We need a robot for next season's student robotics cup, and the club will build just the one, for its own team. The game is stacking: wooden pucks of 70 mm diameter, 30 mm thick and 0.1 kg lie about on a smooth indoor table of 3 x 2.1 m. The robot has to collect them, carry two columns of two pucks at once, and set either pair on a stack that is already five pucks high. It also has to take a puck that lies dead ahead of its middle. Then it should carry a 0.3 kg lintel and lay it across columns five or six pucks high. A match lasts 90 s, so I want at least 0.7 m/s across the table and a loaded lift to full height within 2 s. After a full crossing it should still know its place to 10 mm, even if the driven wheels have slipped.

It must start inside a 350 mm square and weigh no more than 10 kg, as one student carries it. The rules ask for an 80 x 80 mm beacon support at 430 mm above the floor, with hook-and-loop tape on top, a pulled cord to start, and a red stop button that cuts all movement. Run it on 12 V, about 40 W at work, for half an hour between charges. We repair it between matches, so batteries and electronics must come out without stripping the robot.

We have about 1,500 euros for parts, with students' hours free. A small job shop does one-off metal and plastic parts for us. It can't make moulds or other dedicated tooling for one robot, and our people put everything together with hand tools.

# The design

**What the match asks for**

I size the drive at the 10 kg limit. Accelerating at 1 m/s² takes 10 N. A pair of pucks weighs 2 N, the lintel 3 N. A five-high stack is 150 mm, so the grippers need more lift than that. One robot and no tooling mean plate, bar, pipe and catalogue parts.

**1. Two columns side by side, with the lintel between them**

One central gripper would be cheaper, but it would make two trips and stand where the lintel must come forward. I put two grippers 158 mm apart. About 75 mm stays free between them, and a 32 mm wide tongue for the lintel passes there.

A puck between the grippers is out of their reach unless the robot turns aside. A sweeper with a reach of 117 mm, on a servo, swings 90° each way and pushes it under a raised gripper. Sweeper and grippers share this space, so the controller must interlock them.

**2. An open frame**

A folded box would close off the belts and cards. Instead, four 15 mm aluminium posts join a 3 mm base and a 5 mm top plate. A 5 mm deck and a 5 mm rod plate between them hold the lift rods at both ends. The top carries a tube mast: 346 + 79 + 3 + 2 = 430 mm to the top of the tape.

**3. Driving, and knowing where it is**

- Each 60 mm wheel has a 12 V, 20 W planetary gearmotor of 250 rpm: π x 0.06 x 250 / 60 = 0.79 m/s.
- The 10 N needs 10 x 0.03 / 2 = 0.15 N m a wheel. The motor is rated at 0.5 N m.
- The wheel runs between two bearings in a milled box, so the gearhead does not carry the robot.
- Encoders on the driven wheels alone would count slip as travel. Two free 58 mm wheels measure instead, 292 mm apart, with 1024-line encoders: 182 mm / 4096 = 0.04 mm a count.
- Each measuring wheel floats 3 mm up and down under two springs. Each spring gives 0.185 N/mm x 11 mm = 2 N.

Two ball casters carry the rear. I expect them to lift at about 1.3 m/s² of braking, so the controller stays at 1. In a harder stop the robot tips onto two nylon glides, 1 mm off the floor and 67 mm ahead of the axle, after 0.8°.

**4. Lifting in under two seconds**

A lead screw of 8 mm lead on a 300 rpm motor gives 40 mm/s, or 3.8 s for 150 mm. A toothed belt on a 12-tooth, 2.5 mm pulley moves 30 mm a turn: 150 mm/s. The same motor, belt and plates serve all three lifts, which saves money and spares.

- The drive gives 22 N. The lintel lift needs most: roughly 0.65 kg of moving parts and the 0.3 kg lintel, about 9 N.
- A ten-turn potentiometer reads the height: 191 mm / 40 mm = 4.8 turns.
- Each gripper slides on a 10 mm rod through a 39.7 mm oil-filled bronze bush. A 6 mm rod in a loose bush only stops it turning, so a small error in the rods' spacing does not bind it.
- The belt pulls 84 mm from the pucks' centre. At a friction of 0.1 the bush takes 2 x 0.1 x 84 / 39.7 = 0.42 of the load, so it slides.

**5. Holding two pucks with one servo**

Two moving jaws would need two servos or a gear pair. One fixed PVC shell and one swinging shell need a single servo. The jaw turns on the outside of the guide bush, so the lift rod is also its pivot. Equal 14 mm cranks pass the servo's torque on unchanged.

Squeezing with 5 N at 67 mm takes 0.34 N m, about a third of the 0.94 N m stall torque. Two faces at 5 N need a friction of 0.2 to hold 2 N, and rubber lining should provide it. The pad grips the lower puck; the upper one rests on it.

**6. Sending the lintel forward**

A steel rack on a ball-bearing drawer slide gives 85 mm of travel. A ground linear rail would be stiffer, but the budget decides for the drawer slide. A 20-tooth pinion at 100 rpm gives 105 mm/s.

With the slide out, the lintel hangs about 224 mm from its lift belt. In a plain bush 45 mm long, friction would be 2 x 0.1 x 224 / 45 = 1.0 times that load, doubling the force to raise it. For smooth motion this lift therefore gets a ball bush on one 8 mm rod and a loose bronze bush on the other.

**7. Power, stopping and cables**

- Two 12 V, 3.8 Ah NiMH packs join through diodes. With everything stalled they supply about 15 A: wheels 7, lifts and rack 3.6, servos 4.5. One pack's 10 A fuse would not carry that.
- The stop button drops the motor and servo supply and leaves the logic running. A reset and a fresh command are needed before anything moves.
- Three like cards drive two motors each and plug into one backplane, so one spare covers all.
- Braided sleeves feed the grippers and sweeper, with clips at the ends of the moving loops. Many of the fixed leads run in two ducts or through a loom clip.

**Making it**

- Plates, arms, jaws and belt brackets: laser-cut aluminium, with reamed seats and tapped holes. Two small brackets are also bent.
- Wheel boxes, carriages and rack bracket: milled aluminium, with related bores cut in one set-up where alignment matters.
- Wheels, pins, bushes and pulleys: turned, with the pulley teeth then milled. Motor pulleys have D-bores, so a set screw does not carry the torque.
- Gripper shells: PVC pipe, cut and milled, because moulding cannot pay for four pieces.
- Bought: motors, servos, rods, belts, bearings, slide, switches, sensors and packs.

**Putting it together and servicing it**

1. Build the drive and measuring units on the bench and fit them to the base.
2. Fit rods, sweeper and card rail to the deck; set it on its spacers.
3. Add the front posts, then slide the three carriages down their rods.
4. Lower the rod plate with its lift drives over the rods.
5. Fit and tension the belts, then clamp the carriages to them.
6. Fit boards and rear posts, then the top plate with its mast, window and stop button already on it.
7. Slide the packs in from the rear. They leave the same way, and each card is held by its connector and one screw.

**Check against the brief**

- **350 mm square:** met, about 304 x 312 mm with jaws shut and the sweeper parked across the front.
- **10 kg:** expected to be met. The budget is 7.5 kg, but the finished robot may reach about 8.5 kg; to be weighed.
- **Beacon support:** met by the 80 x 80 mm plate with its hook-and-loop pad at 430 mm, but not with the edging tape, which adds 1.2 mm a side and stands 0.8 mm above the pad. The tape must come off unless the rules allow it.
- **0.7 m/s:** met by calculation, 0.79 m/s.
- **Two pairs, onto five pucks:** met for height, 191 mm of lift against 150; the rubber's hold on the pucks is to be tested.
- **Lift within 2 s:** met by calculation, 1.3 s for the whole stroke plus ramps.
- **Puck dead ahead:** met by layout; the sweeper brings it under a gripper, with both grippers raised for the swing.
- **Lintel:** missed in part. The tongue's top travels from 115 to 232 mm, is meant for 0.3 kg and has a nose to push with, but nothing holds the lintel. Before release it needs a holder, so that it can be laid reliably; how this grips the lintel and lets go over the columns has to be worked out.
- **10 mm after a crossing:** to be tested, with the driven wheels made to slip. 10 mm in 3 m is 0.33%, so the measuring wheels' rolling diameter must first be calibrated to better than 58 x 0.0033 = 0.19 mm. An error in the difference between the two bends the reckoned path, so that must be known to 58 x 10 x 2 x 292 / 3000² = 0.04 mm.
- **Cord start and 90 s match:** the socket is provided, and the strategy board's program must time the match; to be tested.
- **Stop button:** missed in part. It cuts all motors and servos, but the lifts have no brake, so a raised load may sink, possibly onto a hand. Before release each lift needs a brake that holds without power, which adds cost and weight. On the lintel lift it must hold 9.3 N x 0.0048 m = 0.045 N m at the motor pulley; its type and its place on the drive have to be worked out. Without power the wheels may also coast and the jaws lose their grip; the stopping distance and the servos' unpowered hold must be measured.
- **12 V, 40 W, half an hour:** met on paper, 91 Wh against 20 Wh.
- **Service access:** met. The packs slide out; a card comes out sideways once the right rear post is off, which two M5 screws hold. The backplane, once its cards are unplugged, and the power board come off outward by four screws each, the strategy board upward once the window is off, and the lamp board once the top plate's four M5 screws are out.
- **Hand tools:** met; screws, glue and solder need nothing more, and the press fits go in with a bench vice.
- **1,500 euros:** not costed; the bought parts and the shop's work must be priced before ordering. Common lift drives, standard servos, the drawer slide and pipe shells serve it.

Two more points remain open. Braking with the lintel slid out can tip the robot onto its glides. The controller must therefore be programmed to keep the wheels stopped until the rack motor's encoder shows the slide fully back, which costs 2 x 85 / 105 = 1.6 s a lintel. The lift motor's 0.9 A current limit allows 25 N, while I estimate the belt teeth at 22.6 N continuous, so the limit must be lowered to 0.8 A: 25 x 0.8 / 0.9 = 22 N.

The model still lacks the lift brakes and the lintel holder.

design.py (build123d, millimetres) builds the pieces and their assembly, and ends with product, the parts list, where each made piece names the folder of its shop programs. Its other words: bodies: what moves as one, the first standing still; joins: how the copies of a body hold; joints: a tree, each at 0 in the pose drawn; stops: copies that meet at the end of a range; loops: pins that close a linkage; couples: gears, screws, belts and cables; rolls: how it runs on the floor; springs: their two ends; cables: drawn only; order: each copy with the way it comes from, and how far; show: about six seconds of the product at work; along: threaded on before the wire is fixed; beside: lies by the product; bends: pressed aside as the other moves; yearly: how many are made in a year; spec: the ratings, loads, sizes and flows of such a product; drives: what moves each axis; tools: tool points with their payload. Part 1 of 4:

FILE: design.py
"""Puck-stacking contest robot: two gripper lifts, a sweeper and a lintel slide on a two-wheel base."""
import math
from functools import cache

from build123d import *


UP, DOWN, RIGHT, LEFT, BACK, AHEAD = (0, 0, 1), (0, 0, -1), (1, 0, 0), (-1, 0, 0), (0, 1, 0), (0, -1, 0)
SIDES = (1, -1)  # right, left, facing the grippers
BASED = (Align.CENTER, Align.CENTER, Align.MIN)

# Stock, fits and threads
SHEET, THIN, PLATE = 1.9, 3.04, 4.76  # the shop's gauges for 2, 3 and 5 mm
TIGHT, PLAY, BOND = 0.03, 0.05, 0.03  # a reamer's oversize, a running fit, the gap for retaining compound
CUTTER_R = 3.3  # milled inside corners
PITCH = {2: 0.4, 2.5: 0.45, 3: 0.5, 4: 0.7, 5: 0.8}
CLEAR = {2: 2.4, 2.5: 2.9, 3: 3.4, 4: 4.5, 5: 5.5}
SINK, SLOTTED_SINK = 2.24, 2.08  # ISO 10642 and ISO 2009 heads, times the thread
LEAD_IN = 0.5

# Frame
HALF, FRONT, REAR = 150, -37, 186
BASE_TOP, DECK_TOP, ROD_PLATE_TOP, TOP = 8, 57, 325, 346
BASE_UNDER, DECK_UNDER, ROD_PLATE_UNDER, TOP_UNDER = BASE_TOP - THIN, DECK_TOP - PLATE, ROD_PLATE_TOP - PLATE, TOP - PLATE
POST, POST_X, POST_Y = 15, 142.5, 178
POST_IN, POST_LENGTH = POST_X - POST / 2, TOP_UNDER - BASE_TOP
POSTS = [(s * POST_X, y) for y in (0, POST_Y) for s in SIDES]
SHELF_FRONT = [(88, FRONT), (134.5, -17), (134.5, 5)]  # the faceted front that deck and rod plate share
DECK_SPACERS = [(s * 18, 176) for s in SIDES]
DECK_HOLES, DECK_PILOT_HOLE = [*((s * x, y) for x, y in ((30, 82), (71, 149)) for s in SIDES), (-69, 83)], (-35, 54)
NOTCH_X, NOTCH_REAR, GUARD_Y, GUARD_LENGTH = 68, 74, 50, 40  # the cables rise through the deck's side notches
PLATE_BOLT_X = 120
PLATE_BOLTS, TAB_BOLT = [(s * PLATE_BOLT_X, 0) for s in SIDES], (-PLATE_BOLT_X, POST_Y)
ANGLE_LEG, ANGLE_WALL, ANGLE_WIDTH, ANGLE_DROP = 19.05, 3.175, 12, 12
ANGLE_SEATS = (ROD_PLATE_UNDER, DECK_UNDER)
WINDOW_HALF, WINDOW_FRONT, WINDOW_REAR, WINDOW_T = 101, 43, 157, 3
WINDOW_SCREWS = [(s * 96, y) for y in (WINDOW_FRONT + 7, WINDOW_REAR - 7) for s in SIDES]
MAST_Y, MAST_D, MAST_BORE, MAST_LENGTH, PLUG_LENGTH = 37, 30, 26, 79, 12
PLATFORM, PAD_T = 80, 2  # the rules' beacon support: 80 x 80 at 430, with hook-and-loop tape
PLATFORM_Z = TOP + MAST_LENGTH
STOP_BUTTON, START_SOCKET, SPARE_SOCKET, MAIN_SWITCH = (-100, 14), (34, -14), (95, 30), (72, 163)
D_SERIES_HOLE, D_SERIES_SCREWS = 24, [(9.5, -12), (-9.5, 12)]  # D-series panel socket
LAMPS = [(-72 + 9 * k, -1) for k in range(5)]

# Drive
AXLE_Y, WHEEL_D, RIM_D, TYRE_W = 38, 60, 52, 12
AXLE_Z = WHEEL_D / 2
BOX_X, BOX_LENGTH, BOX_HALF, BOX_TOP, BOX_WALL, BOX_GAP, BOX_TIE = 80, 38, 32, 19, 10, 20, 5
BOX_SCREWS, BOX_BOLT = [(5, y) for y in (-24, 24)], (34, 12)
WHEEL_SEAT, TRACKER_SEAT, TRACKER_LIP = 16.02, 12.96, 2  # seats of the F688 and 624 bearings
BEARING_W, BEARING_FLANGE, WHEEL_PLAY = 5, 1.1, 0.15
GEARHEAD_SCREW, GEARHEAD_PILOT, DRIVE_SHAFT = 13, 14, (6, 14, 4)  # the shaft's diameter, length, and where its flat begins
TYRE_X, HUB_PIN_X, HUB_PIN_D, WHEEL_HUB_D, AXLE_START = 11.8, 26, 2.5, 18, 5.5
SHAFT_FLAT, SOCKET_PLAY = 0.5, 0.06  # the flat of a motor's shaft; the axle's socket leaves room for an error in line
TAIL_X, TAIL_SCREW, TAIL_T, MOTOR_CAN_D = 18, 14, 8, 28
GLIDES, GLIDE_D, GLIDE_H = [(s * 70, -29) for s in SIDES], 15, 4  # 1 mm off the floor, they catch the robot in an emergency stop
CASTER_Y, CASTER_BOLT_Y, CASTER_BLOCK_H, CASTER_SEAT, BALL_D = 159, 144.5, 28, 10, 10

# Measuring wheels
TRACKER_D, TRACKER_CORD, TRACKER_W, CARRIER_X, CARRIER_HALF, CARRIER_WALL = 58, 3, 6, 142, 19, 12
TRACKER_Z = TRACKER_D / 2
CARRIER_PINS = [(-18.5, y) for y in (-24, 24)]
FLOAT, PIN_HEAD_Z, ENCODER_SCREW = 3, 79, 14
PIN_D, PIN_FOOT_H, PIN_SPIGOT, CAP_HEAD = 5, 2, 2.6, 2.5
PIN_TOP, CARRIER_UNDER = TRACKER_Z + CARRIER_HALF + FLOAT, BASE_TOP + PIN_FOOT_H + FLOAT - TRACKER_Z
SPRING_WIRE, SPRING_D, SPRING_COILS, SPRING_FREE = 0.5, 8, 8, 42
SPRING_FITTED = PIN_HEAD_Z - TRACKER_Z - CARRIER_HALF

# Lift drives: the right one; the left is its mirror image, the lintel lift's stands further back
LIFTS = [(1, 0, 0), (-1, 0, 0), (1, -50, 115)]  # hand, shift in x and y
BELT_Y, BELT_W, BELT_PITCH, BELT_BACK, BELT_TOOTH = 3, 6, 2.5, 0.6, 0.7  # T2.5
MOTOR_AT, POT_AT, IDLER_Z, BUFFER_AT, DUCT_AT = (57, 300), (33, 281), 27, (56, 283), (50, 260)  # the idler's height takes a 600 mm belt
MOTOR_TEETH, POT_TEETH, IDLER_R = 12, 16, 7
GROOVE_DEPTH, GROOVE_FLANK, GROOVE_R = 1, 20, 0.8  # T2.5 grooves; their floor has the cutter's radius
MOTOR_R, POT_R = (round(n * BELT_PITCH / math.tau - 0.27, 2) for n in (MOTOR_TEETH, POT_TEETH))
MOTOR_FLANGE_D, POT_FLANGE_D = 12, 18
PULLEY_REAR, PULLEY_FLANGE, PULLEY_FRONT, PULLEY_SCREW = -3.8, 3.3, 7.3, 5.3
BELT_OUT = MOTOR_AT[0] + MOTOR_R + BELT_BACK
BELT_IN = BELT_OUT - BELT_BACK - BELT_TOOTH
IDLER_AT = (BELT_IN - IDLER_R, IDLER_Z)
MOTOR_PLATE_Y, MOTOR_PLATE_X, MOTOR_PLATE_LOW, MOTOR_PLATE_SCREWS, MOTOR_SCREW = 11, (18, 68), 250, (26, 44), 8.5
MOTOR_FACE_Y, MOTOR_PILOT, MOTOR_SHAFT = MOTOR_PLATE_Y + PLATE, 7, 4
IDLER_BRACKET_Y, IDLER_SCREW, BUFFER_D = 7.7, 7, 8
LUG_SCREW_X, LUG_SCREW_Z, LUG_Z, CLAMP_SCREW, CLAMP_HALF, BELT_SQUEEZE = 5.5, 9.5, 16, 4.8, 6, 0.25

# Grippers: about the puck's centre, z from the top of the arms
PUCK_D, PUCK_H = 70, 30
GRIP_X, GRIP_Y, GRIP_Z, STROKE = 79, -79, 66, 191
RAISED = {1: 0, -1: 155}
THICK_ROD, THIN_ROD, THICK_D, THIN_D, ROD_LENGTH = (23, 63), (-21, 63), 10, 6, 270.5
ROD_SEAT = 2  # each rod stands in a seat of the deck
WEB_FRONT, WEB_REAR, FLANGE_UNDER, FLANGE_TOP = 70.5, 75, 28, 33
SHELL_R, SHELL_WALL, SHELL_H, ARM_R = 36, 4, 58, 41.5  # PVC pipe 80 x 4
LINING_T, LINING_SHORT = 0.5, 10  # lined to 71, so that no puck wedges in the jaw; the lining stops short of the heel
ARM_PAD_T, ARM_PAD_H, PUCK_SHIFT = 1.6, 24, 0.55  # the pad takes the lower puck alone, and holds it off centre
SHELL_LEAD, LEAD_ANGLE = 2.5, 30  # the fixed shell's bevelled foot pushes a puck into place
SHELL_LEAD_H = SHELL_LEAD / math.tan(math.radians(LEAD_ANGLE))
LONG_SHELL, SHORT_SHELL = (-104, 66), (114, 188)  # degrees
SHELL_SCREW_IN, SENSOR_ANGLE, SENSOR_Z, HOLDER = 5, sum(LONG_SHELL) / 2, (7, 47), (8, 9, 33)
ARM_SCREWS = [(x, (WEB_FRONT + WEB_REAR) / 2) for x in (-30, 7)]
SERVO_AT, SERVO_Z = (0, 54), 11
CRANK, CRANK_ANGLE, JAW_OPENS, JAW_GAP, JAW_TOP, LINK_Z = 14, -104, 70, 0.1, 0.2, 0.3
LINK_LENGTH = math.dist(SERVO_AT, THICK_ROD)
CARRIAGE_CLIP = (8, 22)  # x and z on the rear face
CLIP_TILT = {1: 0, -1: 20}  # the left clip leads its long loop inboard, clear of the tyre
HUB_D, BUSH_D, BUSH_SEAT, THIN_BUSH_SEAT = 14, 12, 11.5, 9
FOOT_UNDER = -PLATE - SHEET

# Standard servo, output down: about its shaft, z from the gear case
SERVO_W, SERVO_L, SERVO_H, SERVO_MID, EAR_UNDER, EAR_TOP, HORN_UNDER, HORN_T = 20, 40.5, 37, -10.25, 9, 11.5, -5.8, 3
SERVO_EARS = [(x, SERVO_MID + y) for y in (24, -24) for x in (-5, 5)]
SERVO_CORNERS = [(x, SERVO_MID + y) for y in (17.8, -17.8) for x in (-7.6, 7.6)]
EAR_HOLE, EYELET_FLANGE, SERVO_SEAMS = 4.3, 0.5, (EAR_TOP + 2, SERVO_H - 6)

# Sweeper
SWEEP_Y, SWEEP_LENGTH, SWEEP_POSE, SWEEP_SWING, SWEEP_SPACER, SWEEP_SCREW = -19, 117, -30, 90, 13, 11
SWEEP_WAIST, SWEEP_HOOK, HOLLOW_R = 4.3, 13, PUCK_D / 2 + 0.2
NEST_R = math.hypot(GRIP_X, GRIP_Y - SWEEP_Y) + 1.5  # a swept puck stops just clear of the fixed shell, on the open jaw's side
NEST = (SWEEP_WAIST + HOLLOW_R, -math.sqrt(NEST_R ** 2 - (SWEEP_WAIST + HOLLOW_R) ** 2))
SWEEP_SERVO_Z = DECK_UNDER - SWEEP_SPACER - EAR_TOP
SWEEP_TOP = SWEEP_SERVO_Z + HORN_UNDER
SWEEP_EARS = [(-x, SWEEP_Y - y) for x, y in SERVO_EARS]

# Lintel lift and rack slide
REAR_RODS, REAR_ROD_D, REAR_BUSH_D = [(32.5, 112), (-35, 103)], 8, 11  # the left one leaves a driver's way to the belt clamp
BALL_BUSH_D, BALL_BUSH_LENGTH, BALL_BUSH_SHOULDER = 15, 45, 2  # LM8LUU
LINTEL_Z, LINTEL_H, LINTEL_FRONT, LINTEL_LUG_Z, SHELF_T = 188, 37, 99, 24.5, 6
LINTEL_WEB = LIFTS[2][2] + GRIP_Y + WEB_REAR
DECK_BUFFER, DECK_BUFFER_H, TOP_BUFFER, TOP_BUFFER_H = (2, 100), 30, (-29, 129), 3  # end stops
BRACKET_SCREWS, SHELF_HALF, SHELF_REAR = [(s * 24.5, 102.5) for s in SIDES], 28, 106.5
SLIDE_X, SLIDE_FRONT, SLIDE_LENGTH, SLIDE_H, RACK_STROKE = -5.5, -8, 119, 9, 85
SLIDE_SCREWS, TONGUE_SCREWS = ([(SLIDE_X, y) for y in ys] for ys in ((30, 70), (-18, 50)))
SLIDE_WALL, SLIDE_BALL_D, SLIDE_BALLS, DRIVER_HOLE = 1.2, 3.2, (10.6, 5), 6.5
TONGUE_FRONT, TONGUE_REAR, TONGUE_FLOOR, TONGUE_H, NOSE_SCREW = -29, 92, 3, 13, (-16, 6.5)
TONGUE_Z = LINTEL_Z + SLIDE_H
NOSE_LENGTH, NOSE_SENSOR_X, NOSE_SENSOR = 19, 5.25, (3.5, 13, 2)
RACK_BAR, RACK_LENGTH, MODULE, PINION_TEETH, BACKLASH = 9.525, 210, 1, 20, 0.15
RACK_Z, RACK_SCREWS = TONGUE_Z + TONGUE_FLOOR, (-15, 30, 75)
PINION_Y, PINION_Z = 86, RACK_Z + RACK_BAR - MODULE + MODULE * PINION_TEETH / 2
RACK_GAPS = [y for k in range(-40, 40) if 0 < (y := PINION_Y - TONGUE_FRONT + k * math.pi * MODULE) < RACK_LENGTH]  # one stands under the pinion
PINION_HALF, PINION_HUB, RACK_MOTOR_X = 4, 8, 16

# Sensors
RANGER_X, RANGER_Y, RANGER_Z, RANGER_EAR, RANGER_SCREWS = 24, -16, 86.5, 18.5, (-6, 1)
SWITCH_PLATE_X, SWITCH_PLATE_Y, SWITCH_PLATE_SCREWS, LIMIT_SWITCH = -32.5, 54, [(-45, 43), (-45, 65)], (44, 250)
DOG_FACE, DOG_RAMP, DOG_SCREWS = LIMIT_SWITCH[0] + 9, 25, (59, 70)  # presses the lever 4 mm over the last 6 mm of the lintel lift
POT_PLUG, DECK_PLUG, INLINE_PLUG = (-27, -10), (-57, 58), (DUCT_AT[0] + 10.5, MOTOR_FACE_Y + 11, 206)
SWITCH_T, SWITCH_HOLES, REAR_SWITCHES = 6.4, [(-4.75, -2), (4.75, -2)], [(80, 178), (-103, 178)]  # clear of both packs' ways out

# Boards and batteries
BOARD_T, BRACKET_SPACER, BRACKET_SCREW, BOARD_SCREWS_Y = 1.6, 20, 7.5, (20, 68)
SHORT_SPACER, SIDE_SPACER, CARD_SPACER = 5, 8, 24
BRACKET_Z = {1: (274, 128), -1: (238, 150)}
BRACKET_X = POST_IN - BRACKET_SPACER
BOARD_X = BRACKET_X + SIDE_SPACER
SIDE_BOARD_Y, SIDE_BOARD_W, BACKPLANE_Z, BACKPLANE_H, POWER_Z, POWER_H = 51, 82, 212, 250, 201, 190
SLOTS = [304 - 62 * k for k in range(4)]
CARD_SLOTS, CARD_SIZE = [SLOTS[k] for k in (0, 1, 3)], (70, 60)
SOCKET_Y, SOCKET_LENGTH, SOCKET_H, SOCKET_REACH, SOCKET_NOSE = SIDE_BOARD_Y + SIDE_BOARD_W / 2, 55.6, 9, 7.44, 6  # DIN 41612, half length
CARD_GAP = 2 * SOCKET_REACH - SOCKET_NOSE
CARD_Y = SOCKET_Y + CARD_GAP + CARD_SIZE[0] / 2
CARD_SCREW_Y = CARD_Y + 30
RAIL_T, RAIL_W, RAIL_Y, RAIL_SCREW = 6.35, 19.05, CARD_SCREW_Y + 5, 6
RAIL_X = BOARD_X - CARD_SPACER - RAIL_T / 2
RAIL_SCREWS = [(RAIL_X, RAIL_Y + k * RAIL_SCREW) for k in SIDES]
STRATEGY_AT, STRATEGY_SIZE, STRATEGY_HOLES = (0, 138), (130, 76), [(x, y) for x in (-60, 60) for y in (-33, 33)]
LAMP_BOARD_AT, LAMP_BOARD_SIZE, LAMP_BOARD_HOLES = (-45, -8), (70, 26), [(-30, -7), (29, -7)]
FLAT_BOARD_SCREWS = [(at[0] + x, at[1] + y) for at, holes in ((STRATEGY_AT, STRATEGY_HOLES), (LAMP_BOARD_AT, LAMP_BOARD_HOLES)) for x, y in holes]
BACKPLANE_PLUGS = {"lintel motors": (40, 322), "lintel sensors": (58, 310), "bus": (72, 326), "wheel motors": (40, 240), "wheel sensors": (60, 236), "feed": (40, 200),
                   "lift motors": (40, 160), "lift sensors": (60, 166)}  # y, z on the inner face
POWER_PLUGS = {"right battery": (72, 118), "left battery": (40, 118), "feed": (51, 214), "stop": (84, 234), "main switch": (84, 248)}
STRATEGY_PLUGS = {"bus": (42, -30), "start": (22, -31), "ranger": (4, -31), "lamps": (-36, -31), "right bumper": (22, 31), "left bumper": (-22, 31)}
BUS_PLUG = (16, 16.1, 11.1)  # an MC 1,5 plug lies at the board's front edge, 3 mm under the window
CARD_PLUGS, LAMP_PLUG = [(28.5, 17), (28.5, -17)], (18, 4)
BATTERY_AT, CELL_D, CELL_H, BATTERY_PAD = (117, 130), 17.5, 67, 3
LYING_BATTERY, PACK_FLAT = (-24, 133), 16.2  # the second pack lies under the deck
BATTERY_PLUGS, GROMMET, BRAID_CLIP_Y = [(86, 100, DECK_TOP), (-116, 120, BASE_TOP)], DECK_HOLES[2], 94
CLIP_BORE, LOOM_BORE, CLIP_WALL, CLIP_TAIL, BRACKET_CLIP_Y, POST_CLIP = 7, 20, 1.2, 4.5, 44, (140, 161)  # P-clips; their screws stand CLIP_TAIL beside the bore


# ---------------------------------------------------------------- places
def facing(point, way, x=None):
    """A place whose z points along way."""
    return Location(Plane(origin=point, z_dir=way, x_dir=x or (BACK if way[0] and not way[1] else UP if way[0] else RIGHT)))


def polar(r, angle, about=(0, 0)):
    return about[0] + r * math.cos(math.radians(angle)), about[1] + r * math.sin(math.radians(angle))


def grip(s, xy=(0, 0), z=0):
    """A point of the right (1) or left (-1) gripper."""
    return s * (GRIP_X + xy[0]), GRIP_Y + xy[1], GRIP_Z + RAISED[s] + z


def lift(unit, xz, y):
    """A point of a lift drive."""
    hand, dx, dy = unit
    return hand * xz[0] + dx, y + dy, xz[1]


def lift_plane(unit, xz, y):
    return facing(lift(unit, xz, y), (0, -unit[0], 0), (unit[0], 0, 0))


def lug_point(k, x=0, y=0, z=0):
    """A point of a belt lug: from the belt's toothed side, the carriage's rear face and the lug's middle."""
    height = (GRIP_Z + RAISED[1] + LUG_Z, GRIP_Z + RAISED[-1] + LUG_Z, LINTEL_Z + LINTEL_LUG_Z)[k]
    return lift(LIFTS[k], (BELT_IN + x, height + z), GRIP_Y + WEB_REAR + y)


def axle(s, x, y=0, z=AXLE_Z):
    return s * x, AXLE_Y + s * y, z


def on_axle(s, x, z=AXLE_Z):
    return facing(axle(s, x, 0, z), (s, 0, 0), BACK)


def shell_screws(span):
    return [polar(SHELL_R + SHELL_WALL / 2, a) for a in (span[0] + SHELL_SCREW_IN, span[1] - SHELL_SCREW_IN)]


def on_shell(s, r, z):
    """A place on the long shell's sensor line, facing out; z from the shell's foot."""
    x, y = polar(1, SENSOR_ANGLE)
    return facing(grip(s, polar(r, SENSOR_ANGLE), z + JAW_TOP - PLATE - SHELL_H), (s * x, y, 0), UP)


def both(points):
    """A whole outline from its right half, which runs from front to rear."""
    return [*points, *((-p[0], *p[1:]) for p in reversed(points))]


LUG_BELT = BELT_Y - GRIP_Y - WEB_REAR
HORN_PIN, JAW_PIN = polar(CRANK, CRANK_ANGLE, SERVO_AT), polar(CRANK, CRANK_ANGLE, THICK_ROD)
JAW_SERVOS = [Location(grip(s, SERVO_AT, SERVO_Z)) for s in SIDES]
SERVOS = [*JAW_SERVOS, Location((0, SWEEP_Y, SWEEP_SERVO_Z), (0, 0, 180))]
SWEEPER = Location((0, SWEEP_Y, SWEEP_TOP), (0, 0, SWEEP_POSE))
FLOOR_PUCK = tuple((SWEEPER * Pos(-NEST[0], NEST[1])).position)[:2]
SWITCHES = [facing((SWITCH_PLATE_X, *LIMIT_SWITCH), RIGHT, DOWN), *(facing((*p, DECK_UNDER), DOWN, LEFT) for p in REAR_SWITCHES)]
LIFT_MOTORS = [facing(lift(u, MOTOR_AT, MOTOR_FACE_Y), AHEAD) for u in LIFTS]
POTS = [facing(lift(u, POT_AT, MOTOR_FACE_Y), AHEAD) for u in LIFTS]
RACK_MOTOR = facing((RACK_MOTOR_X, PINION_Y, PINION_Z), LEFT, UP)
BACKPLANE = facing((BOARD_X, SIDE_BOARD_Y, BACKPLANE_Z), RIGHT, BACK)
POWER_BOARD = facing((-BOARD_X - BOARD_T, SIDE_BOARD_Y, POWER_Z), RIGHT, BACK)
CARDS = [facing((BOARD_X, CARD_Y, z), RIGHT, BACK) for z in CARD_SLOTS]
STRATEGY_BOARD, LAMP_BOARD = (Location((*p, ROD_PLATE_TOP + SHORT_SPACER)) for p in (STRATEGY_AT, LAMP_BOARD_AT))
BACKPLANE_HOLES = [(y - SIDE_BOARD_Y, z - BACKPLANE_Z) for z in BRACKET_Z[1] for y in BOARD_SCREWS_Y]
POWER_HOLES = [(y - SIDE_BOARD_Y, z - POWER_Z) for z in BRACKET_Z[-1] for y in BOARD_SCREWS_Y]
CARD_HOLES = [(CARD_SCREW_Y - CARD_Y, 0)]
RODS = {d: [grip(s, p)[:2] for s in SIDES] for d, p in ((THICK_D, THICK_ROD), (THIN_D, THIN_ROD))} | {REAR_ROD_D: REAR_RODS}
GUIDE_PINS = [(s * (CARRIER_X + x), AXLE_Y + y) for s in SIDES for x, y in CARRIER_PINS]
BASE_SCREWS = [*((s * (BOX_X + x), AXLE_Y + y) for s in SIDES for x, y in BOX_SCREWS), *((s * TAIL_X, AXLE_Y + y * TAIL_SCREW) for s in SIDES for y in SIDES),
               *(lift(u, (IDLER_AT[0] + x * IDLER_SCREW, 0), IDLER_BRACKET_Y + PLATE / 2)[:2] for u in LIFTS for x in SIDES)]
HANGER_SCREWS = [lift(u, (x, 0), MOTOR_PLATE_Y + PLATE / 2)[:2] for u in LIFTS for x in MOTOR_PLATE_SCREWS]
BOX_BOLTS = [(s * (BOX_X + BOX_BOLT[0]), AXLE_Y + s * BOX_BOLT[1]) for s in SIDES]
BRACKET_CLIPS = [facing((s * (BRACKET_X - THIN), BRACKET_CLIP_Y, z), (-s, 0, 0), (0, 0, s)) for s in SIDES for z in BRACKET_Z[s]]
CLIP_OFFSET, LOOM_CLIP = CLIP_BORE / 2 + CLIP_TAIL, BRACKET_CLIPS[1]
CLIPS = [*(facing(grip(s, (CARRIAGE_CLIP[0] + CLIP_OFFSET, WEB_REAR), CARRIAGE_CLIP[1]), BACK, (0, 0, -s)) * Rot(Z=s * CLIP_TILT[s]) for s in SIDES),
         facing((POST_CLIP[0], POST / 2, POST_CLIP[1] - CLIP_OFFSET), BACK, LEFT), *(facing((s * 50, BRAID_CLIP_Y + CLIP_OFFSET, ROD_PLATE_UNDER), DOWN) for s in SIDES),
         BRACKET_CLIPS[0], *BRACKET_CLIPS[2:]]  # each about its screw
SOCKET_SCREWS = [(START_SOCKET[0] + x, START_SOCKET[1] + y) for x, y in D_SERIES_SCREWS]


# ---------------------------------------------------------------- features
def plan(points):
    """A polygon; a third number rounds that corner."""
    with BuildSketch() as sketch:
        with BuildLine():
            Polyline(*(p[:2] for p in points), close=True)
        make_face()
        for p in points:
            if len(p) > 2:
                fillet(sketch.vertices().sort_by_distance((*p[:2], 0))[0], p[2])
    return sketch.sketch


def turned(points):
    """Half a section about z, from (radius, z) points."""
    return Plane.XZ * plan(points)


def stepped(steps, bore=0, edge=0.3):
    """Half a section from (diameter, from, to) steps, with lead-in chamfers at both ends."""
    (first, low, _), (last, _, high) = steps[0], steps[-1]
    outer = [(d / 2, z) for d, a, b in steps for z in (a, b)]
    outer[:1], outer[-1:] = [(first / 2 - edge, low), (first / 2, low + edge)], [(last / 2, high - edge), (last / 2 - edge, high)]
    return turned([(bore / 2, low), *outer, (bore / 2, high)])


def pad(sketch, low, high, mode=Mode.ADD):
    extrude(sketch.moved(Location((0, 0, low))), amount=high - low, dir=UP, mode=mode)


def block(x, y, z, mode=Mode.ADD):
    with Locations((x[0], y[0], z[0])):
        Box(x[1] - x[0], y[1] - y[0], z[1] - z[0], align=Align.MIN, mode=mode)


def barrel(d, low, high, at=(0, 0), mode=Mode.ADD):
    with Locations((*at, low)):
        Cylinder(d / 2, high - low, align=BASED, mode=mode)


def drill(d, places):
    with Locations(*places):
        Hole(d / 2)


def bore(d, depth, places):
    with Locations(*places):
        Cylinder(d / 2, depth, align=(Align.CENTER, Align.CENTER, Align.MAX), mode=Mode.SUBTRACT)


def countersink(d, places, head=SINK):
    with Locations(*places):
        CounterSinkHole(CLEAR[d] / 2, head * d / 2, counter_sink_angle=90)


def lead_in(d, places):
    """The chamfer at a seat's mouth."""
    cone = Solid.make_cone(d / 2, d / 2 + LEAD_IN, LEAD_IN, Plane.XY.offset(-LEAD_IN))
    with Locations(*places):
        add(cone, mode=Mode.SUBTRACT)


def d_section(d):
    """The bore for a motor's shaft, with the flat toward +x."""
    with BuildSketch() as sketch:
        Circle(d / 2)
        with Locations((d / 2 - SHAFT_FLAT, 0)):
            Rectangle(d, d, align=(Align.MIN, Align.CENTER), mode=Mode.SUBTRACT)
    return sketch.sketch


def tap(d, depth, places):
    """A blind thread, with the tap drill's run-out and point under it."""
    core, floor = (d - PITCH[d]) / 2, -depth - 3 * PITCH[d]
    hole = Solid.revolve(turned([(0, 0), (d / 2, 0), (d / 2, -depth), (core, -depth), (core, floor), (0, floor - 0.6 * core)]).face(), 360, Axis.Z)
    with Locations(*places):
        add(hole, mode=Mode.SUBTRACT)


def mirrored(right):
    with BuildPart() as left:
        add(right)
        mirror(about=Plane.YZ, mode=Mode.REPLACE)
    return left.part


def at_z(points, z):
    return [(*p, z) for p in points]


# ---------------------------------------------------------------- frame
def make_base_plate():
    notch = TRACKER_D / 2
    edge = [(88, FRONT - 1), (HALF, -9), (HALF, AXLE_Y - notch), (CARRIER_X, AXLE_Y - notch), (CARRIER_X, AXLE_Y + notch), (HALF, AXLE_Y + notch),
            (HALF, CASTER_Y - 8), (POST_X - 8, CASTER_Y - 8, 2), (POST_X - 8, CASTER_Y + 8, 2), (HALF, CASTER_Y + 8), (HALF, REAR)]
    with BuildPart() as plate:
        pad(plan(both(edge)), 0, THIN)
        with BuildSketch():
            with Locations(*((s * (BOX_X + TYRE_X + TYRE_W / 2), AXLE_Y) for s in SIDES)):
                RectangleRounded(TYRE_W + 2, 44, 2)
            with Locations((60, 125)):
                RectangleRounded(68, 84, 10)
            with Locations((-50, AXLE_Y + 2), (50, AXLE_Y + 2)):  # air for the drive motors
                RectangleRounded(44, 34, 8)
        extrude(amount=THIN, mode=Mode.SUBTRACT)
        drill(CLEAR[5], POSTS)
        drill(CLEAR[4], [*DECK_SPACERS, *BOX_BOLTS, *((s * POST_X, CASTER_BOLT_Y) for s in SIDES)])
        drill(CLEAR[3], BASE_SCREWS)
        drill(PIN_D, GUIDE_PINS)
    return plate.part


def make_deck():
    edge = [*SHELF_FRONT, (NOTCH_X, 5), (NOTCH_X, -2, 2), (42, -2, 2), (42, 24, 2), (NOTCH_X, 24), (NOTCH_X, NOTCH_REAR, 3), (100, NOTCH_REAR), (100, REAR)]
    with BuildPart() as deck:
        pad(plan(both(edge)), 0, PLATE)
        block((0.5 - POST_IN, 0), (POST_Y - POST / 2, REAR), (0, PLATE))
        with BuildSketch():
            with Locations((0, SWEEP_Y - SERVO_MID)):
                RectangleRounded(SERVO_W + 0.6, SERVO_L + 0.6, 1.5)
            with Locations((0, SWEEP_Y - SERVO_MID - SERVO_L / 2)):  # lets the servo's lead through
                RectangleRounded(5.8, 4.8, 0.5)
            with Locations(lift(LIFTS[2], IDLER_AT, BELT_Y)[:2]):
                RectangleRounded(26, 12, 3)
            with Locations(*DECK_HOLES):
                Circle(6)
        extrude(amount=PLATE, mode=Mode.SUBTRACT)
        drill(CLEAR[4], [*DECK_SPACERS, *PLATE_BOLTS, TAB_BOLT, *RODS[THICK_D], *REAR_RODS])
        drill(CLEAR[3], [*RODS[THIN_D], *RAIL_SCREWS, DECK_PLUG])
        for d, points in RODS.items():
            bore(d + TIGHT, ROD_SEAT, at_z(points, PLATE))
        drill(4, [DECK_BUFFER])
        drill(3, [DECK_PILOT_HOLE, *((RANGER_X, y) for y in RANGER_SCREWS)])
        drill(2.5, SWEEP_EARS)
        drill(2, [(x - dx, y + dy) for x, y in REAR_SWITCHES for dx, dy in SWITCH_HOLES])
    return deck.part


def make_rod_plate():
    edge = both([*SHELF_FRONT, (72, 5, 3), (72, REAR)])
    with BuildPart() as plate:
        pad(plan(edge), 0, PLATE)
        block((0, 100), (156, REAR), (0, PLATE))
        with BuildSketch():
            with Locations((18, 60)):
                RectangleRounded(80, 64, 8)
            with Locations((0, 156)):
                RectangleRounded(96, 36, 8)
            with Locations(START_SOCKET):
                Circle(D_SERIES_HOLE / 2)
        extrude(amount=PLATE, mode=Mode.SUBTRACT)
        for d, points in RODS.items():
            drill(d + TIGHT, points)
        drill(CLEAR[4], PLATE_BOLTS)
        drill(6.5, [MAIN_SWITCH])
        countersink(3, at_z([*HANGER_SCREWS, POT_PLUG, *RAIL_SCREWS], PLATE))
        drill(3, [*FLAT_BOARD_SCREWS, *SOCKET_SCREWS, *SWITCH_PLATE_SCREWS, *(tuple(clip.position)[:2] for clip in CLIPS[3:5])])
    return plate.part


def make_top_plate():
    side = POST_IN
    edge = [(82, FRONT), (HALF, -8), (HALF, 8), (side, 8), (side, POST_Y - 8), (HALF, POST_Y - 8), (HALF, REAR), (90, REAR), (90, 64, 3)]
    with BuildPart() as plate:
        pad(plan(both(edge)), 0, PLATE)
        drill(22.3, [STOP_BUTTON])
        drill(22, [START_SOCKET])
        drill(D_SERIES_HOLE, [SPARE_SOCKET])
        drill(CLEAR[3], [(SPARE_SOCKET[0] - y, SPARE_SOCKET[1] + x) for x, y in D_SERIES_SCREWS])
        drill(5.5, LAMPS)
        drill(CLEAR[4], [(0, MAST_Y)])
        countersink(5, at_z(POSTS, PLATE), SLOTTED_SINK)
        drill(3, WINDOW_SCREWS)
    return plate.part


def make_window():
    with BuildPart() as window:
        with BuildSketch():
            with Locations((0, (WINDOW_FRONT + WINDOW_REAR) / 2)):
                RectangleRounded(2 * WINDOW_HALF, WINDOW_REAR - WINDOW_FRONT, 1)
            with Locations((0, MAST_Y)):
                Circle(MAST_D / 2 + 1, mode=Mode.SUBTRACT)
        extrude(amount=WINDOW_T)
        countersink(3, at_z(WINDOW_SCREWS, WINDOW_T))
    return window.part


def post(blind_holes=(), clip=None):
    """All four are drilled through and tapped for the angles under deck and rod plate."""
    with BuildPart() as bar:
        Box(POST, POST, POST_LENGTH, align=BASED)
        tap(5, 15, [facing((0, 0, POST_LENGTH), UP), facing((0, 0, 0), DOWN)])
        angle_holes = [facing((-POST / 2, 0, z - ANGLE_DROP - BASE_TOP), LEFT) for z in ANGLE_SEATS]
        bore(3, 9.5, angle_holes)
        drill(3 - PITCH[3], angle_holes)
        if blind_holes:
            tap(3, 9.5, [facing((-POST / 2, 0, z - BASE_TOP), LEFT) for z in blind_holes])
        if clip:
            tap(3, 7, [facing(clip.position - Vector(POST_X, 0, BASE_TOP), BACK)])
    return bar.part


def front_post(s, clip=None):
    return post([z + k * BRACKET_SCREW for z in BRACKET_Z[s] for k in SIDES], clip)


def make_right_post():
    return front_post(1, CLIPS[2])


def make_left_post():
    return front_post(-1)


def make_rear_post():
    return post()


def make_post_bracket():
    """Carries the deck or the rod plate; about the corner between post and plate."""
    with BuildPart() as angle:
        block((0, ANGLE_LEG), (-ANGLE_WIDTH / 2, ANGLE_WIDTH / 2), (0, ANGLE_WALL))
        block((0, ANGLE_WALL), (-ANGLE_WIDTH / 2, ANGLE_WIDTH / 2), (0, ANGLE_LEG))
        drill(CLEAR[4], [(POST_IN - PLATE_BOLT_X, 0)])
        drill(CLEAR[3], [facing((0, 0, ANGLE_DROP), LEFT)])
    return angle.part


def make_card_rail():
    length = ROD_PLATE_UNDER - DECK_TOP
    with BuildPart() as rail:
        Box(RAIL_T, RAIL_W, length, align=BASED)
        tap(3, 9, [facing((0, y, z), way) for y in (-RAIL_SCREW, RAIL_SCREW) for z, way in ((0, DOWN), (length, UP))])
        drill(3, [facing((0, CARD_SCREW_Y - RAIL_Y, z - DECK_TOP), RIGHT) for z in SLOTS])
    return rail.part


def make_deck_spacer():
    length = DECK_UNDER - BASE_TOP
    with BuildPart() as spacer:
        revolve(stepped([(9, 0, length)]), Axis.Z)
        tap(4, 11, [facing((0, 0, length), UP), facing((0, 0, 0), DOWN)])
    return spacer.part


def make_bracket_spacer():
    with BuildPart() as spacer:
        revolve(stepped([(9, 0, BRACKET_SPACER)], CLEAR[3]), Axis.Z)
    return spacer.part


def make_board_bracket():
    with BuildPart() as bracket:
        pad(plan([(-5, -15, 1), (75, -15, 1), (75, 15, 1), (-5, 15, 1)]), 0, THIN)
        countersink(3, [facing((0, k * BRACKET_SCREW, 0), DOWN) for k in SIDES])
        drill(3, [(y, 0) for y in (*BOARD_SCREWS_Y, BRACKET_CLIP_Y)])
    return bracket.part


def make_mast():
    with BuildPart() as mast:
        revolve(stepped([(MAST_D, 0, MAST_LENGTH)], MAST_BORE), Axis.Z)
    return mast.part


def make_mast_plug():
    with BuildPart() as plug:
        revolve(stepped([(MAST_BORE + 0.07, 0, PLUG_LENGTH)], 4, 0.8), Axis.Z)
    return plug.part


def make_platform():
    with BuildPart() as platform:
        with BuildSketch():
            RectangleRounded(PLATFORM, PLATFORM, 1)
        extrude(amount=THIN)
        countersink(4, [(0, 0, THIN)])
    return platform.part


# ---------------------------------------------------------------- drive
def make_wheel_box():
    """Two walls, tied at the foot before and behind the wheel; about the axle, x from the gearhead's face."""
    foot = BASE_TOP - AXLE_Z
    with BuildPart() as box:
        extrude(Plane.YZ * plan(both([(BOX_HALF, foot), (BOX_HALF, foot + BOX_TIE), (17, BOX_TOP)])), amount=BOX_LENGTH, dir=RIGHT)
        block((BOX_WALL, BOX_WALL + BOX_GAP), (-BOX_HALF, BOX_HALF), (foot + BOX_TIE, BOX_TOP), Mode.SUBTRACT)
        with BuildSketch(Plane.XY.offset(foot)):
            with Locations((BOX_WALL + BOX_GAP / 2, 0)):
                RectangleRounded(BOX_GAP, 53, CUTTER_R)
        extrude(amount=BOX_TIE, mode=Mode.SUBTRACT)
        outside = [facing((BOX_LENGTH, 0, z), RIGHT) for z in (0, -GEARHEAD_SCREW, GEARHEAD_SCREW)]
        bore(WHEEL_SEAT, BOX_LENGTH - AXLE_START, outside[:1])  # both seats and the gearhead's pilot, in line; the bearings stop on their flanges
        drill(GEARHEAD_PILOT, outside[:1])
        bore(6.5, BOX_LENGTH - BOX_WALL + 3.5, outside[1:])
        drill(CLEAR[3], outside[1:])
        drill(CLEAR[4], [BOX_BOLT])
        tap(3, 9, [facing((*p, foot), DOWN) for p in BOX_SCREWS])
    return box.part


def make_tail_support():
    foot = BASE_TOP - AXLE_Z
    with BuildPart() as support:
        with BuildSketch():
            Circle(18)
            with Locations((0, foot / 2)):
                Rectangle(36, -foot)
            Circle(MOTOR_CAN_D / 2 + 0.1, mode=Mode.SUBTRACT)
        extrude(amount=TAIL_T / 2, both=True)
        tap(3, 8.5, [facing((k * TAIL_SCREW, foot, 0), AHEAD) for k in SIDES])
    return support.part


def make_drive_wheel():
    low, high = BOX_WALL + BEARING_FLANGE + WHEEL_PLAY, BOX_WALL + BOX_GAP - BEARING_FLANGE - WHEEL_PLAY
    rim = (TYRE_X - 0.1, TYRE_X + TYRE_W + 0.1)
    with BuildPart() as wheel:
        revolve(stepped([(10.4, low, rim[0]), (RIM_D, *rim), (WHEEL_HUB_D, rim[1], high - 0.4), (10.4, high - 0.4, high)], 8, 0.2), Axis.Z)
        drill(HUB_PIN_D, [facing((0, 0, HUB_PIN_X), RIGHT)])
        drill(6.5, [polar(GEARHEAD_SCREW, 90 * k) for k in range(4)])  # the gearhead's screws go in through these
    return wheel.part


def make_tyre():
    with BuildPart() as tyre:
        barrel(WHEEL_D, 0, TYRE_W)
        drill(RIM_D + 0.1, [(0, 0)])
    return tyre.part


def make_drive_axle():
    """The motor's shaft drives it by a D-shaped socket, and a cross pin takes the torque on to the wheel."""
    high, (shaft_d, shaft_end, _) = BOX_WALL + BOX_GAP - BEARING_FLANGE + BEARING_W, DRIVE_SHAFT
    with BuildPart() as shaft:
        revolve(stepped([(7.99, AXLE_START, high), (10, high, high + 1.5)], edge=0.2), Axis.Z)
        pad(d_section(shaft_d + SOCKET_PLAY), AXLE_START, shaft_end + 0.3, Mode.SUBTRACT)
        bore(shaft_d - 2 * SHAFT_FLAT, shaft_end + 3 - AXLE_START, [facing((0, 0, AXLE_START), DOWN)])  # room for the broach's chips
        drill(HUB_PIN_D, [facing((0, 0, HUB_PIN_X), RIGHT)])
    return shaft.part


def make_caster_block():
    with BuildPart() as body:
        block((-8, 8), (-21, 10.8), (0, CASTER_BLOCK_H))
        block((-8, 8), (-7.5, 7.5), (0, CASTER_SEAT), Mode.SUBTRACT)
        drill(CLEAR[5], [(0, 0)])
        drill(CLEAR[4], [(0, CASTER_BOLT_Y - CASTER_Y)])
    return body.part


def make_wheel_carrier():
    """Floats on two pins; about the measuring wheel's axle, x from the outer face."""
    with BuildPart() as carrier:
        pad(plan([(0, -29), (0, 29), (-23, 29), (-23, 16), (-CARRIER_WALL, 16, 5), (-CARRIER_WALL, -16, 5), (-23, -16), (-23, -29)]), CARRIER_UNDER, CARRIER_HALF)
        drill(PIN_D, CARRIER_PINS)
        bore(TRACKER_SEAT, CARRIER_WALL - TRACKER_LIP, [facing((-CARRIER_WALL, 0, 0), LEFT)])  # the encoder's base shuts the bearings in
        drill(11, [facing((0, 0, 0), RIGHT)])
        tap(2, 5.5, [facing((-CARRIER_WALL, 0, k * ENCODER_SCREW), LEFT) for k in SIDES])
    return carrier.part


def make_measuring_wheel():
    rim, root, half = TRACKER_D / 2 - 1, TRACKER_D / 2 - TRACKER_CORD, TRACKER_CORD / 2 + 0.1
    with BuildPart() as wheel:
        revolve(stepped([(2 * rim, -TRACKER_W / 2, -half), (2 * root, -half, half), (2 * rim, half, TRACKER_W / 2)], 4), Axis.Z)
    return wheel.part


def make_measuring_axle():
    with BuildPart() as shaft:
        revolve(stepped([(4 - BOND, -19, -TRACKER_LIP), (6, -TRACKER_LIP, 1), (4 - BOND, 1, 1 + TRACKER_W)]), Axis.Z)
    return shaft.part


def make_guide_pin():
    """Stands on a foot, with a spigot in a reamed hole of the base."""
    top = PIN_TOP - BASE_TOP
    with BuildPart() as pin:
        revolve(stepped([(PIN_D - TIGHT, -PIN_SPIGOT, 0), (10, 0, PIN_FOOT_H), (PIN_D - 0.1, PIN_FOOT_H, top)], edge=0.2), Axis.Z)
        tap(3, 11, [facing((0, 0, -PIN_SPIGOT), DOWN), facing((0, 0, top), UP)])
    return pin.part


def make_spring_cap():
    """Guides and holds down the spring; its lower end is the carrier's stop."""
    head = PIN_HEAD_Z - PIN_TOP
    with BuildPart() as cap:
        revolve(stepped([(6.2, 0, head), (10, head, head + CAP_HEAD)], edge=0.2), Axis.Z)
        countersink(3, [(0, 0, head + CAP_HEAD)])
    return cap.part


def make_wheel_spring():
    with BuildPart() as spring:
        barrel(SPRING_D, 0, SPRING_FITTED)
        drill(SPRING_D - 2 * SPRING_WIRE, [(0, 0)])
    return spring.part


# ---------------------------------------------------------------- lift drives
def make_motor_plate():
    left, right = MOTOR_PLATE_X
    with BuildPart() as plate:
        pad(plan([(left, MOTOR_PLATE_LOW, 1), (right, MOTOR_PLATE_LOW, 1), (right, ROD_PLATE_UNDER), (left, ROD_PLATE_UNDER)]), -PLATE / 2, PLATE / 2)
        drill(MOTOR_PILOT + 0.1, [MOTOR_AT])
        drill(9.6, [POT_AT])
        drill(CLEAR[3], [(MOTOR_AT[0], MOTOR_AT[1] + k * MOTOR_SCREW) for k in SIDES])
        drill(CLEAR[5], [DUCT_AT])
        drill(3, [BUFFER_AT])
        tap(3, 7, [facing((x, ROD_PLATE_UNDER, 0), BACK) for x in MOTOR_PLATE_SCREWS])
    return plate.part


def pulley(teeth, radius, flange, hole, boss=0):
    """T2.5 teeth behind a thick flange that takes the set screw."""
    apex, rim = radius - GROOVE_DEPTH + GROOVE_R - GROOVE_R / math.sin(math.radians(GROOVE_FLANK)), radius + 0.3
    half = (rim - apex) * math.tan(math.radians(GROOVE_FLANK))
    groove = plan([(apex, 0, GROOVE_R), (rim, -half), (rim, half)])
    with BuildPart() as wheel:
        barrel(2 * radius, PULLEY_REAR, PULLEY_FLANGE)
        with BuildSketch(Plane.XY.offset(PULLEY_REAR)):
            with PolarLocations(0, teeth):
                add(groove)
        extrude(amount=PULLEY_FLANGE - PULLEY_REAR, mode=Mode.SUBTRACT)
        barrel(flange, PULLEY_FLANGE, PULLEY_FRONT)
        if boss:
            barrel(boss, PULLEY_FRONT, PULLEY_FRONT + 2)
        pad(hole, PULLEY_REAR, PULLEY_FRONT + 2, Mode.SUBTRACT)
        bore(2, flange / 2 - 1, [facing((flange / 2, 0, PULLEY_SCREW), RIGHT)])
    return wheel.part


def make_motor_pulley():
    """The bore's flat takes the torque; the set screw only keeps the pulley on its shaft."""
    return pulley(MOTOR_TEETH, MOTOR_R, MOTOR_FLANGE_D, d_section(MOTOR_SHAFT + TIGHT))


def make_pot_pulley():
    return pulley(POT_TEETH, POT_R, POT_FLANGE_D, Circle((6.35 + TIGHT) / 2), 9.5)


def make_idler():
    half = BELT_W / 2 + 0.3
    with BuildPart() as idler:
        revolve(stepped([(17, -half - 1, -half), (2 * IDLER_R, -half, half), (17, half, half + 1)], 6.1), Axis.Z)
    return idler.part


def make_idler_bracket():
    """About the idler's axis; the slot tensions the belt."""
    foot = BASE_TOP - IDLER_Z
    with BuildPart() as bracket:
        with BuildSketch():
            add(plan([(-11, foot), (11, foot), (11, 10, 4), (-11, 10, 4)]))
            SlotCenterToCenter(6, 4.2, rotation=90, mode=Mode.SUBTRACT)
        extrude(amount=PLATE / 2, both=True)
        tap(3, 8.5, [facing((k * IDLER_SCREW, foot, 0), AHEAD) for k in SIDES])
    return bracket.part


def make_belt_lug():
    """Screwed to a carriage's rear face (y = 0); the clamp plate squeezes the belt into the groove."""
    end, rear = LUG_SCREW_Z + 3, LUG_BELT + CLAMP_SCREW + 2.2
    with BuildPart() as lug:
        block((0, 9), (0, 3), (-end, end))
        block((0, 9), (0, rear), (-CLAMP_HALF, CLAMP_HALF))
        block((0, BELT_OUT - BELT_IN - BELT_SQUEEZE), (LUG_BELT - BELT_W / 2 - 0.1, LUG_BELT + BELT_W / 2 + 0.1), (-end, end), Mode.SUBTRACT)
        drill(CLEAR[2.5], [facing((LUG_SCREW_X, 0, k * LUG_SCREW_Z), BACK) for k in SIDES])
        drill(2, [facing((0, LUG_BELT + k * CLAMP_SCREW, 0), RIGHT) for k in SIDES])
    return lug.part


def make_clamp_plate():
    with BuildPart() as plate:
        with BuildSketch():
            RectangleRounded(2 * CLAMP_SCREW + 4.2, 2 * CLAMP_HALF, 1)
        extrude(amount=THIN)
        drill(CLEAR[2], [(k * CLAMP_SCREW, 0) for k in SIDES])
    return plate.part

# ---------------------------------------------------------------- grippers
@cache
def make_right_carriage():
    slot, boss = SERVO_W / 2 + 0.3, SERVO_AT[1] + 11
    flange = [(-33, 42), (-slot, 42), (-slot, boss, CUTTER_R), (slot, boss, CUTTER_R), (slot, 45.5), (32, 54), (32, WEB_REAR), (-33, WEB_REAR)]
    ear_seat = [(-9, boss), (9, boss), (9, WEB_FRONT, CUTTER_R), (14, WEB_FRONT), (14, WEB_REAR), (-14, WEB_REAR), (-14, WEB_FRONT), (-9, WEB_FRONT, CUTTER_R)]
    with BuildPart() as carriage:
        pad(plan(flange), FLANGE_UNDER, FLANGE_TOP)
        block((-33, 32), (WEB_FRONT, WEB_REAR), (0, FLANGE_UNDER))
        block((11.5, 32), (WEB_FRONT, WEB_REAR), (0, JAW_TOP + 0.3), Mode.SUBTRACT)  # the jaw's eye swings under it
        pad(plan(ear_seat), SERVO_Z + EAR_TOP, FLANGE_UNDER)
        drill(BUSH_SEAT, [THICK_ROD])
        drill(THIN_BUSH_SEAT, [THIN_ROD])
        bore(2.5, FLANGE_TOP - SERVO_Z - EAR_TOP, [(SERVO_AT[0] + x, SERVO_AT[1] + y, FLANGE_TOP) for x, y in SERVO_EARS[:2]])
        tap(2.5, 7, [facing((*p, 0), DOWN) for p in ARM_SCREWS])
        bore(2.5, WEB_REAR - WEB_FRONT, [facing((BELT_IN + LUG_SCREW_X - GRIP_X, WEB_REAR, LUG_Z + k * LUG_SCREW_Z), BACK) for k in SIDES])
        bore(3, WEB_REAR - WEB_FRONT, [facing((CARRIAGE_CLIP[0] + CLIP_OFFSET, WEB_REAR, CARRIAGE_CLIP[1]), BACK)])
    return carriage.part


def make_left_carriage():
    return mirrored(make_right_carriage())


@cache
def make_right_arm():
    """The short, fixed arm."""
    heel, tip = SHORT_SHELL[0] - 2, SHORT_SHELL[1] + 2
    with BuildPart() as arm:
        with BuildSketch():
            with BuildLine():
                ThreePointArc(polar(SHELL_R, heel), polar(SHELL_R, 150), polar(SHELL_R, tip))
                Polyline(polar(SHELL_R, tip), polar(ARM_R, tip), (-ARM_R, 4), (-34, 63), (-34, WEB_REAR + 1), (11, WEB_REAR + 1), (11, 69.5), (-1, 69.5),
                         (-11, 54), (-11, 40), polar(SHELL_R, heel))
            make_face()
        extrude(amount=-PLATE)
        drill(THIN_BUSH_SEAT + TIGHT, [THIN_ROD])
        drill(CLEAR[2.5], ARM_SCREWS)
        drill(2.2, shell_screws(SHORT_SHELL))
    return arm.part


def make_left_arm():
    return mirrored(make_right_arm())


def make_foot_plate():
    """Screwed under the fixed arm and located by the steady bush, it holds the guide bush's lower end; turned over for the left side."""
    (thick, y), thin, rear = THICK_ROD, THIN_ROD[0], WEB_REAR + 1
    outline = [(-34, rear, 1), (-34, y - 8, 7), (thin + 8, y - 8, 7), (thin + 8, 67, 2), (thick - 8.5, 67, 2), (thick - 8.5, y - 8.5, 8), (thick + 8.5, y - 8.5, 8), (thick + 8.5, rear, 1)]
    with BuildPart() as plate:
        pad(plan(outline), -SHEET / 2, SHEET / 2)
        drill(BUSH_SEAT, [THICK_ROD])
        drill(THIN_BUSH_SEAT, [THIN_ROD])
        drill(CLEAR[2.5], ARM_SCREWS)
    return plate.part


@cache
def make_right_jaw():
    """The long arm, which swings about the thick rod."""
    tip, heel, eye = LONG_SHELL[0] - 2, LONG_SHELL[1] + 2, 10
    with BuildPart() as jaw:
        with BuildSketch():
            with BuildLine():
                ThreePointArc(polar(SHELL_R, heel), polar(SHELL_R, -20), polar(SHELL_R, tip))
                Line(polar(SHELL_R, tip), polar(ARM_R, tip))
                ThreePointArc(polar(ARM_R, tip), polar(ARM_R, -50), polar(ARM_R, 9))
                Line(polar(ARM_R, 9), polar(eye, 9, THICK_ROD))
                ThreePointArc(polar(eye, 9, THICK_ROD), polar(eye, 90, THICK_ROD), polar(eye, 180, THICK_ROD))
                Polyline(polar(eye, 180, THICK_ROD), (12, 45), polar(SHELL_R, heel))
            make_face()
        extrude(amount=-PLATE)
        drill(HUB_D, [THICK_ROD])
        drill(3, [JAW_PIN])
        drill(2.2, shell_screws(LONG_SHELL))
    return jaw.part


def make_left_jaw():
    return mirrored(make_right_jaw())


def shell(span):
    """A segment of PVC pipe that lies evenly about +x, cut off along a chord; z from its foot."""
    half, mean = (span[1] - span[0]) / 2, SHELL_R + SHELL_WALL / 2
    chord, width = polar(SHELL_R, half)[0], polar(SHELL_R + SHELL_WALL if half > 60 else mean, half)[1]
    with BuildPart() as segment:
        with BuildSketch():
            Circle(SHELL_R + SHELL_WALL)
            Circle(SHELL_R, mode=Mode.SUBTRACT)
            with Locations((chord, 0)):
                Rectangle(PUCK_D, 2 * width + (2 if half > 60 else 0), align=(Align.MIN, Align.CENTER), mode=Mode.INTERSECT)
        extrude(amount=SHELL_H)
        tap(2, 10.5, at_z(shell_screws((-half, half)), SHELL_H))
    return segment.part


def make_long_shell():
    with BuildPart() as segment:
        add(shell(LONG_SHELL))
        outside = [facing((SHELL_R + SHELL_WALL, 0, z), RIGHT) for z in (*SENSOR_Z, sum(SENSOR_Z) / 2)]
        drill(7, outside[:2])
        drill(2, outside[2:])
    return segment.part


def make_short_shell():
    with BuildPart() as segment:
        add(shell(SHORT_SHELL))
        revolve(turned([(0, 0), (SHELL_R + SHELL_LEAD, 0), (SHELL_R, SHELL_LEAD_H), (0, SHELL_LEAD_H)]), Axis.Z, mode=Mode.SUBTRACT)
    return segment.part


def make_sensor_holder():
    with BuildPart() as holder:
        Box(HOLDER[2], HOLDER[1], HOLDER[0], align=BASED)
        drill(CLEAR[2], [(0, 0)])
    return holder.part


def make_guide_bush():
    """Slides on the thick rod and is the jaw's pivot; its shoulders are clamped between the carriage's flange and the foot plate."""
    seat = BUSH_SEAT - TIGHT
    with BuildPart() as bush:
        revolve(stepped([(seat, FOOT_UNDER, -PLATE), (BUSH_D - PLAY, -PLATE, FLANGE_UNDER), (seat, FLANGE_UNDER, FLANGE_TOP)], THICK_D + TIGHT, 0.2), Axis.Z)
    return bush.part


def make_bush_buffer():
    with BuildPart() as washer:
        barrel(17, DECK_TOP - GRIP_Z, FOOT_UNDER)
        drill(11.5, [(0, 0)])
    return washer.part


def make_jaw_hub():
    with BuildPart() as hub:
        revolve(stepped([(HUB_D - BOND, JAW_GAP - PLATE, FLANGE_UNDER - JAW_GAP)], BUSH_D), Axis.Z)
    return hub.part


def make_steady_bush():
    """Runs loosely on the thin rod, and only keeps the carriage from turning; shut in between flange and arm."""
    with BuildPart() as bush:
        revolve(stepped([(THIN_BUSH_SEAT - PLAY, FOOT_UNDER, 0), (12, 0, FLANGE_UNDER), (THIN_BUSH_SEAT + 0.06, FLANGE_UNDER, FLANGE_TOP)], THIN_D + 0.4), Axis.Z)
    return bush.part


def make_jaw_link():
    with BuildPart() as link:
        with BuildSketch():
            SlotCenterPoint((LINK_LENGTH / 2, 0), (0, 0), 7)
        extrude(amount=PLATE)
        drill(4 + TIGHT, [(0, 0), (LINK_LENGTH, 0)])
    return link.part


def make_sweeper():
    """Points along -y from the servo's shaft; each hollow flank takes a puck."""
    hub, tip, waist = 19, SWEEP_LENGTH, polar(HOLLOW_R, 180, NEST)
    hook = (SWEEP_HOOK, NEST[1] - math.sqrt(HOLLOW_R ** 2 - (NEST[0] - SWEEP_HOOK) ** 2))
    with BuildPart() as arm:
        with BuildSketch():
            with BuildLine():
                ThreePointArc((0, hub), polar(hub, 45), (hub, 0))
                ThreePointArc((hub, 0), (17.4, -22), (12.6, -44))
                ThreePointArc((12.6, -44), (6.3, -68), waist)
                ThreePointArc(waist, polar(HOLLOW_R, 200, NEST), hook)
                Polyline(hook, (SWEEP_HOOK, -tip), (0, -tip))
                mirror(about=Plane.YZ)
            make_face()
        extrude(amount=-THIN)
        drill(8, [(0, 0)])
        drill(2.5, [(k * SWEEP_SCREW, 0) for k in SIDES])
    return arm.part


def make_puck():
    with BuildPart() as puck:
        barrel(PUCK_D, 0, PUCK_H)
        fillet(puck.edges().filter_by(GeomType.CIRCLE), 2)
    return puck.part


# ---------------------------------------------------------------- lintel lift and rack slide
def make_lintel_carriage():
    web, roof = LINTEL_WEB, LINTEL_H - 5
    body = [(42.5, LINTEL_FRONT), (42.5, 122), (23, 122), (23, web, CUTTER_R), (-43, web), (-43, 95), (-27, 95), (-27, LINTEL_FRONT, CUTTER_R)]
    stop_arm = [(-43, web - 1), (-20, web - 1), (-20, web), (-25, web, CUTTER_R), (-25, 134), (-33, 134), (-33, web, CUTTER_R), (-43, web)]
    with BuildPart() as carriage:
        pad(plan(body), 0, LINTEL_H)
        block((23, 58), (LINTEL_FRONT, 134), (roof, LINTEL_H))
        pad(plan(stop_arm), roof, LINTEL_H)
        block((SLIDE_X - 14.5, SLIDE_X + 14.5), (LINTEL_FRONT, web), (0, RACK_Z + RACK_BAR + 1.5 - LINTEL_Z), Mode.SUBTRACT)  # slide and rack pass under
        bore(BALL_BUSH_D + BOND, LINTEL_H - BALL_BUSH_SHOULDER, at_z(REAR_RODS[:1], LINTEL_H))
        drill(REAR_ROD_D + 2, REAR_RODS[:1])
        drill(REAR_BUSH_D, REAR_RODS[1:])
        for d, point in zip((BALL_BUSH_D + BOND, REAR_BUSH_D), REAR_RODS):
            lead_in(d, at_z([point], LINTEL_H))
        tap(3, 7.5, [facing((*p, 0), DOWN) for p in BRACKET_SCREWS])
        x = lug_point(2, LUG_SCREW_X)[0]
        tap(2.5, 6.5, [facing((x, web, LINTEL_LUG_Z + k * LUG_SCREW_Z), BACK) for k in SIDES])
    return carriage.part


def make_rear_steady_bush():
    """The ball bush guides the lintel carriage; this one only keeps it from turning, with room for the error in the rods' spacing."""
    with BuildPart() as bush:
        revolve(stepped([(REAR_BUSH_D - BOND, 0, LINTEL_H)], REAR_ROD_D + 0.3, 0.4), Axis.Z)
    return bush.part
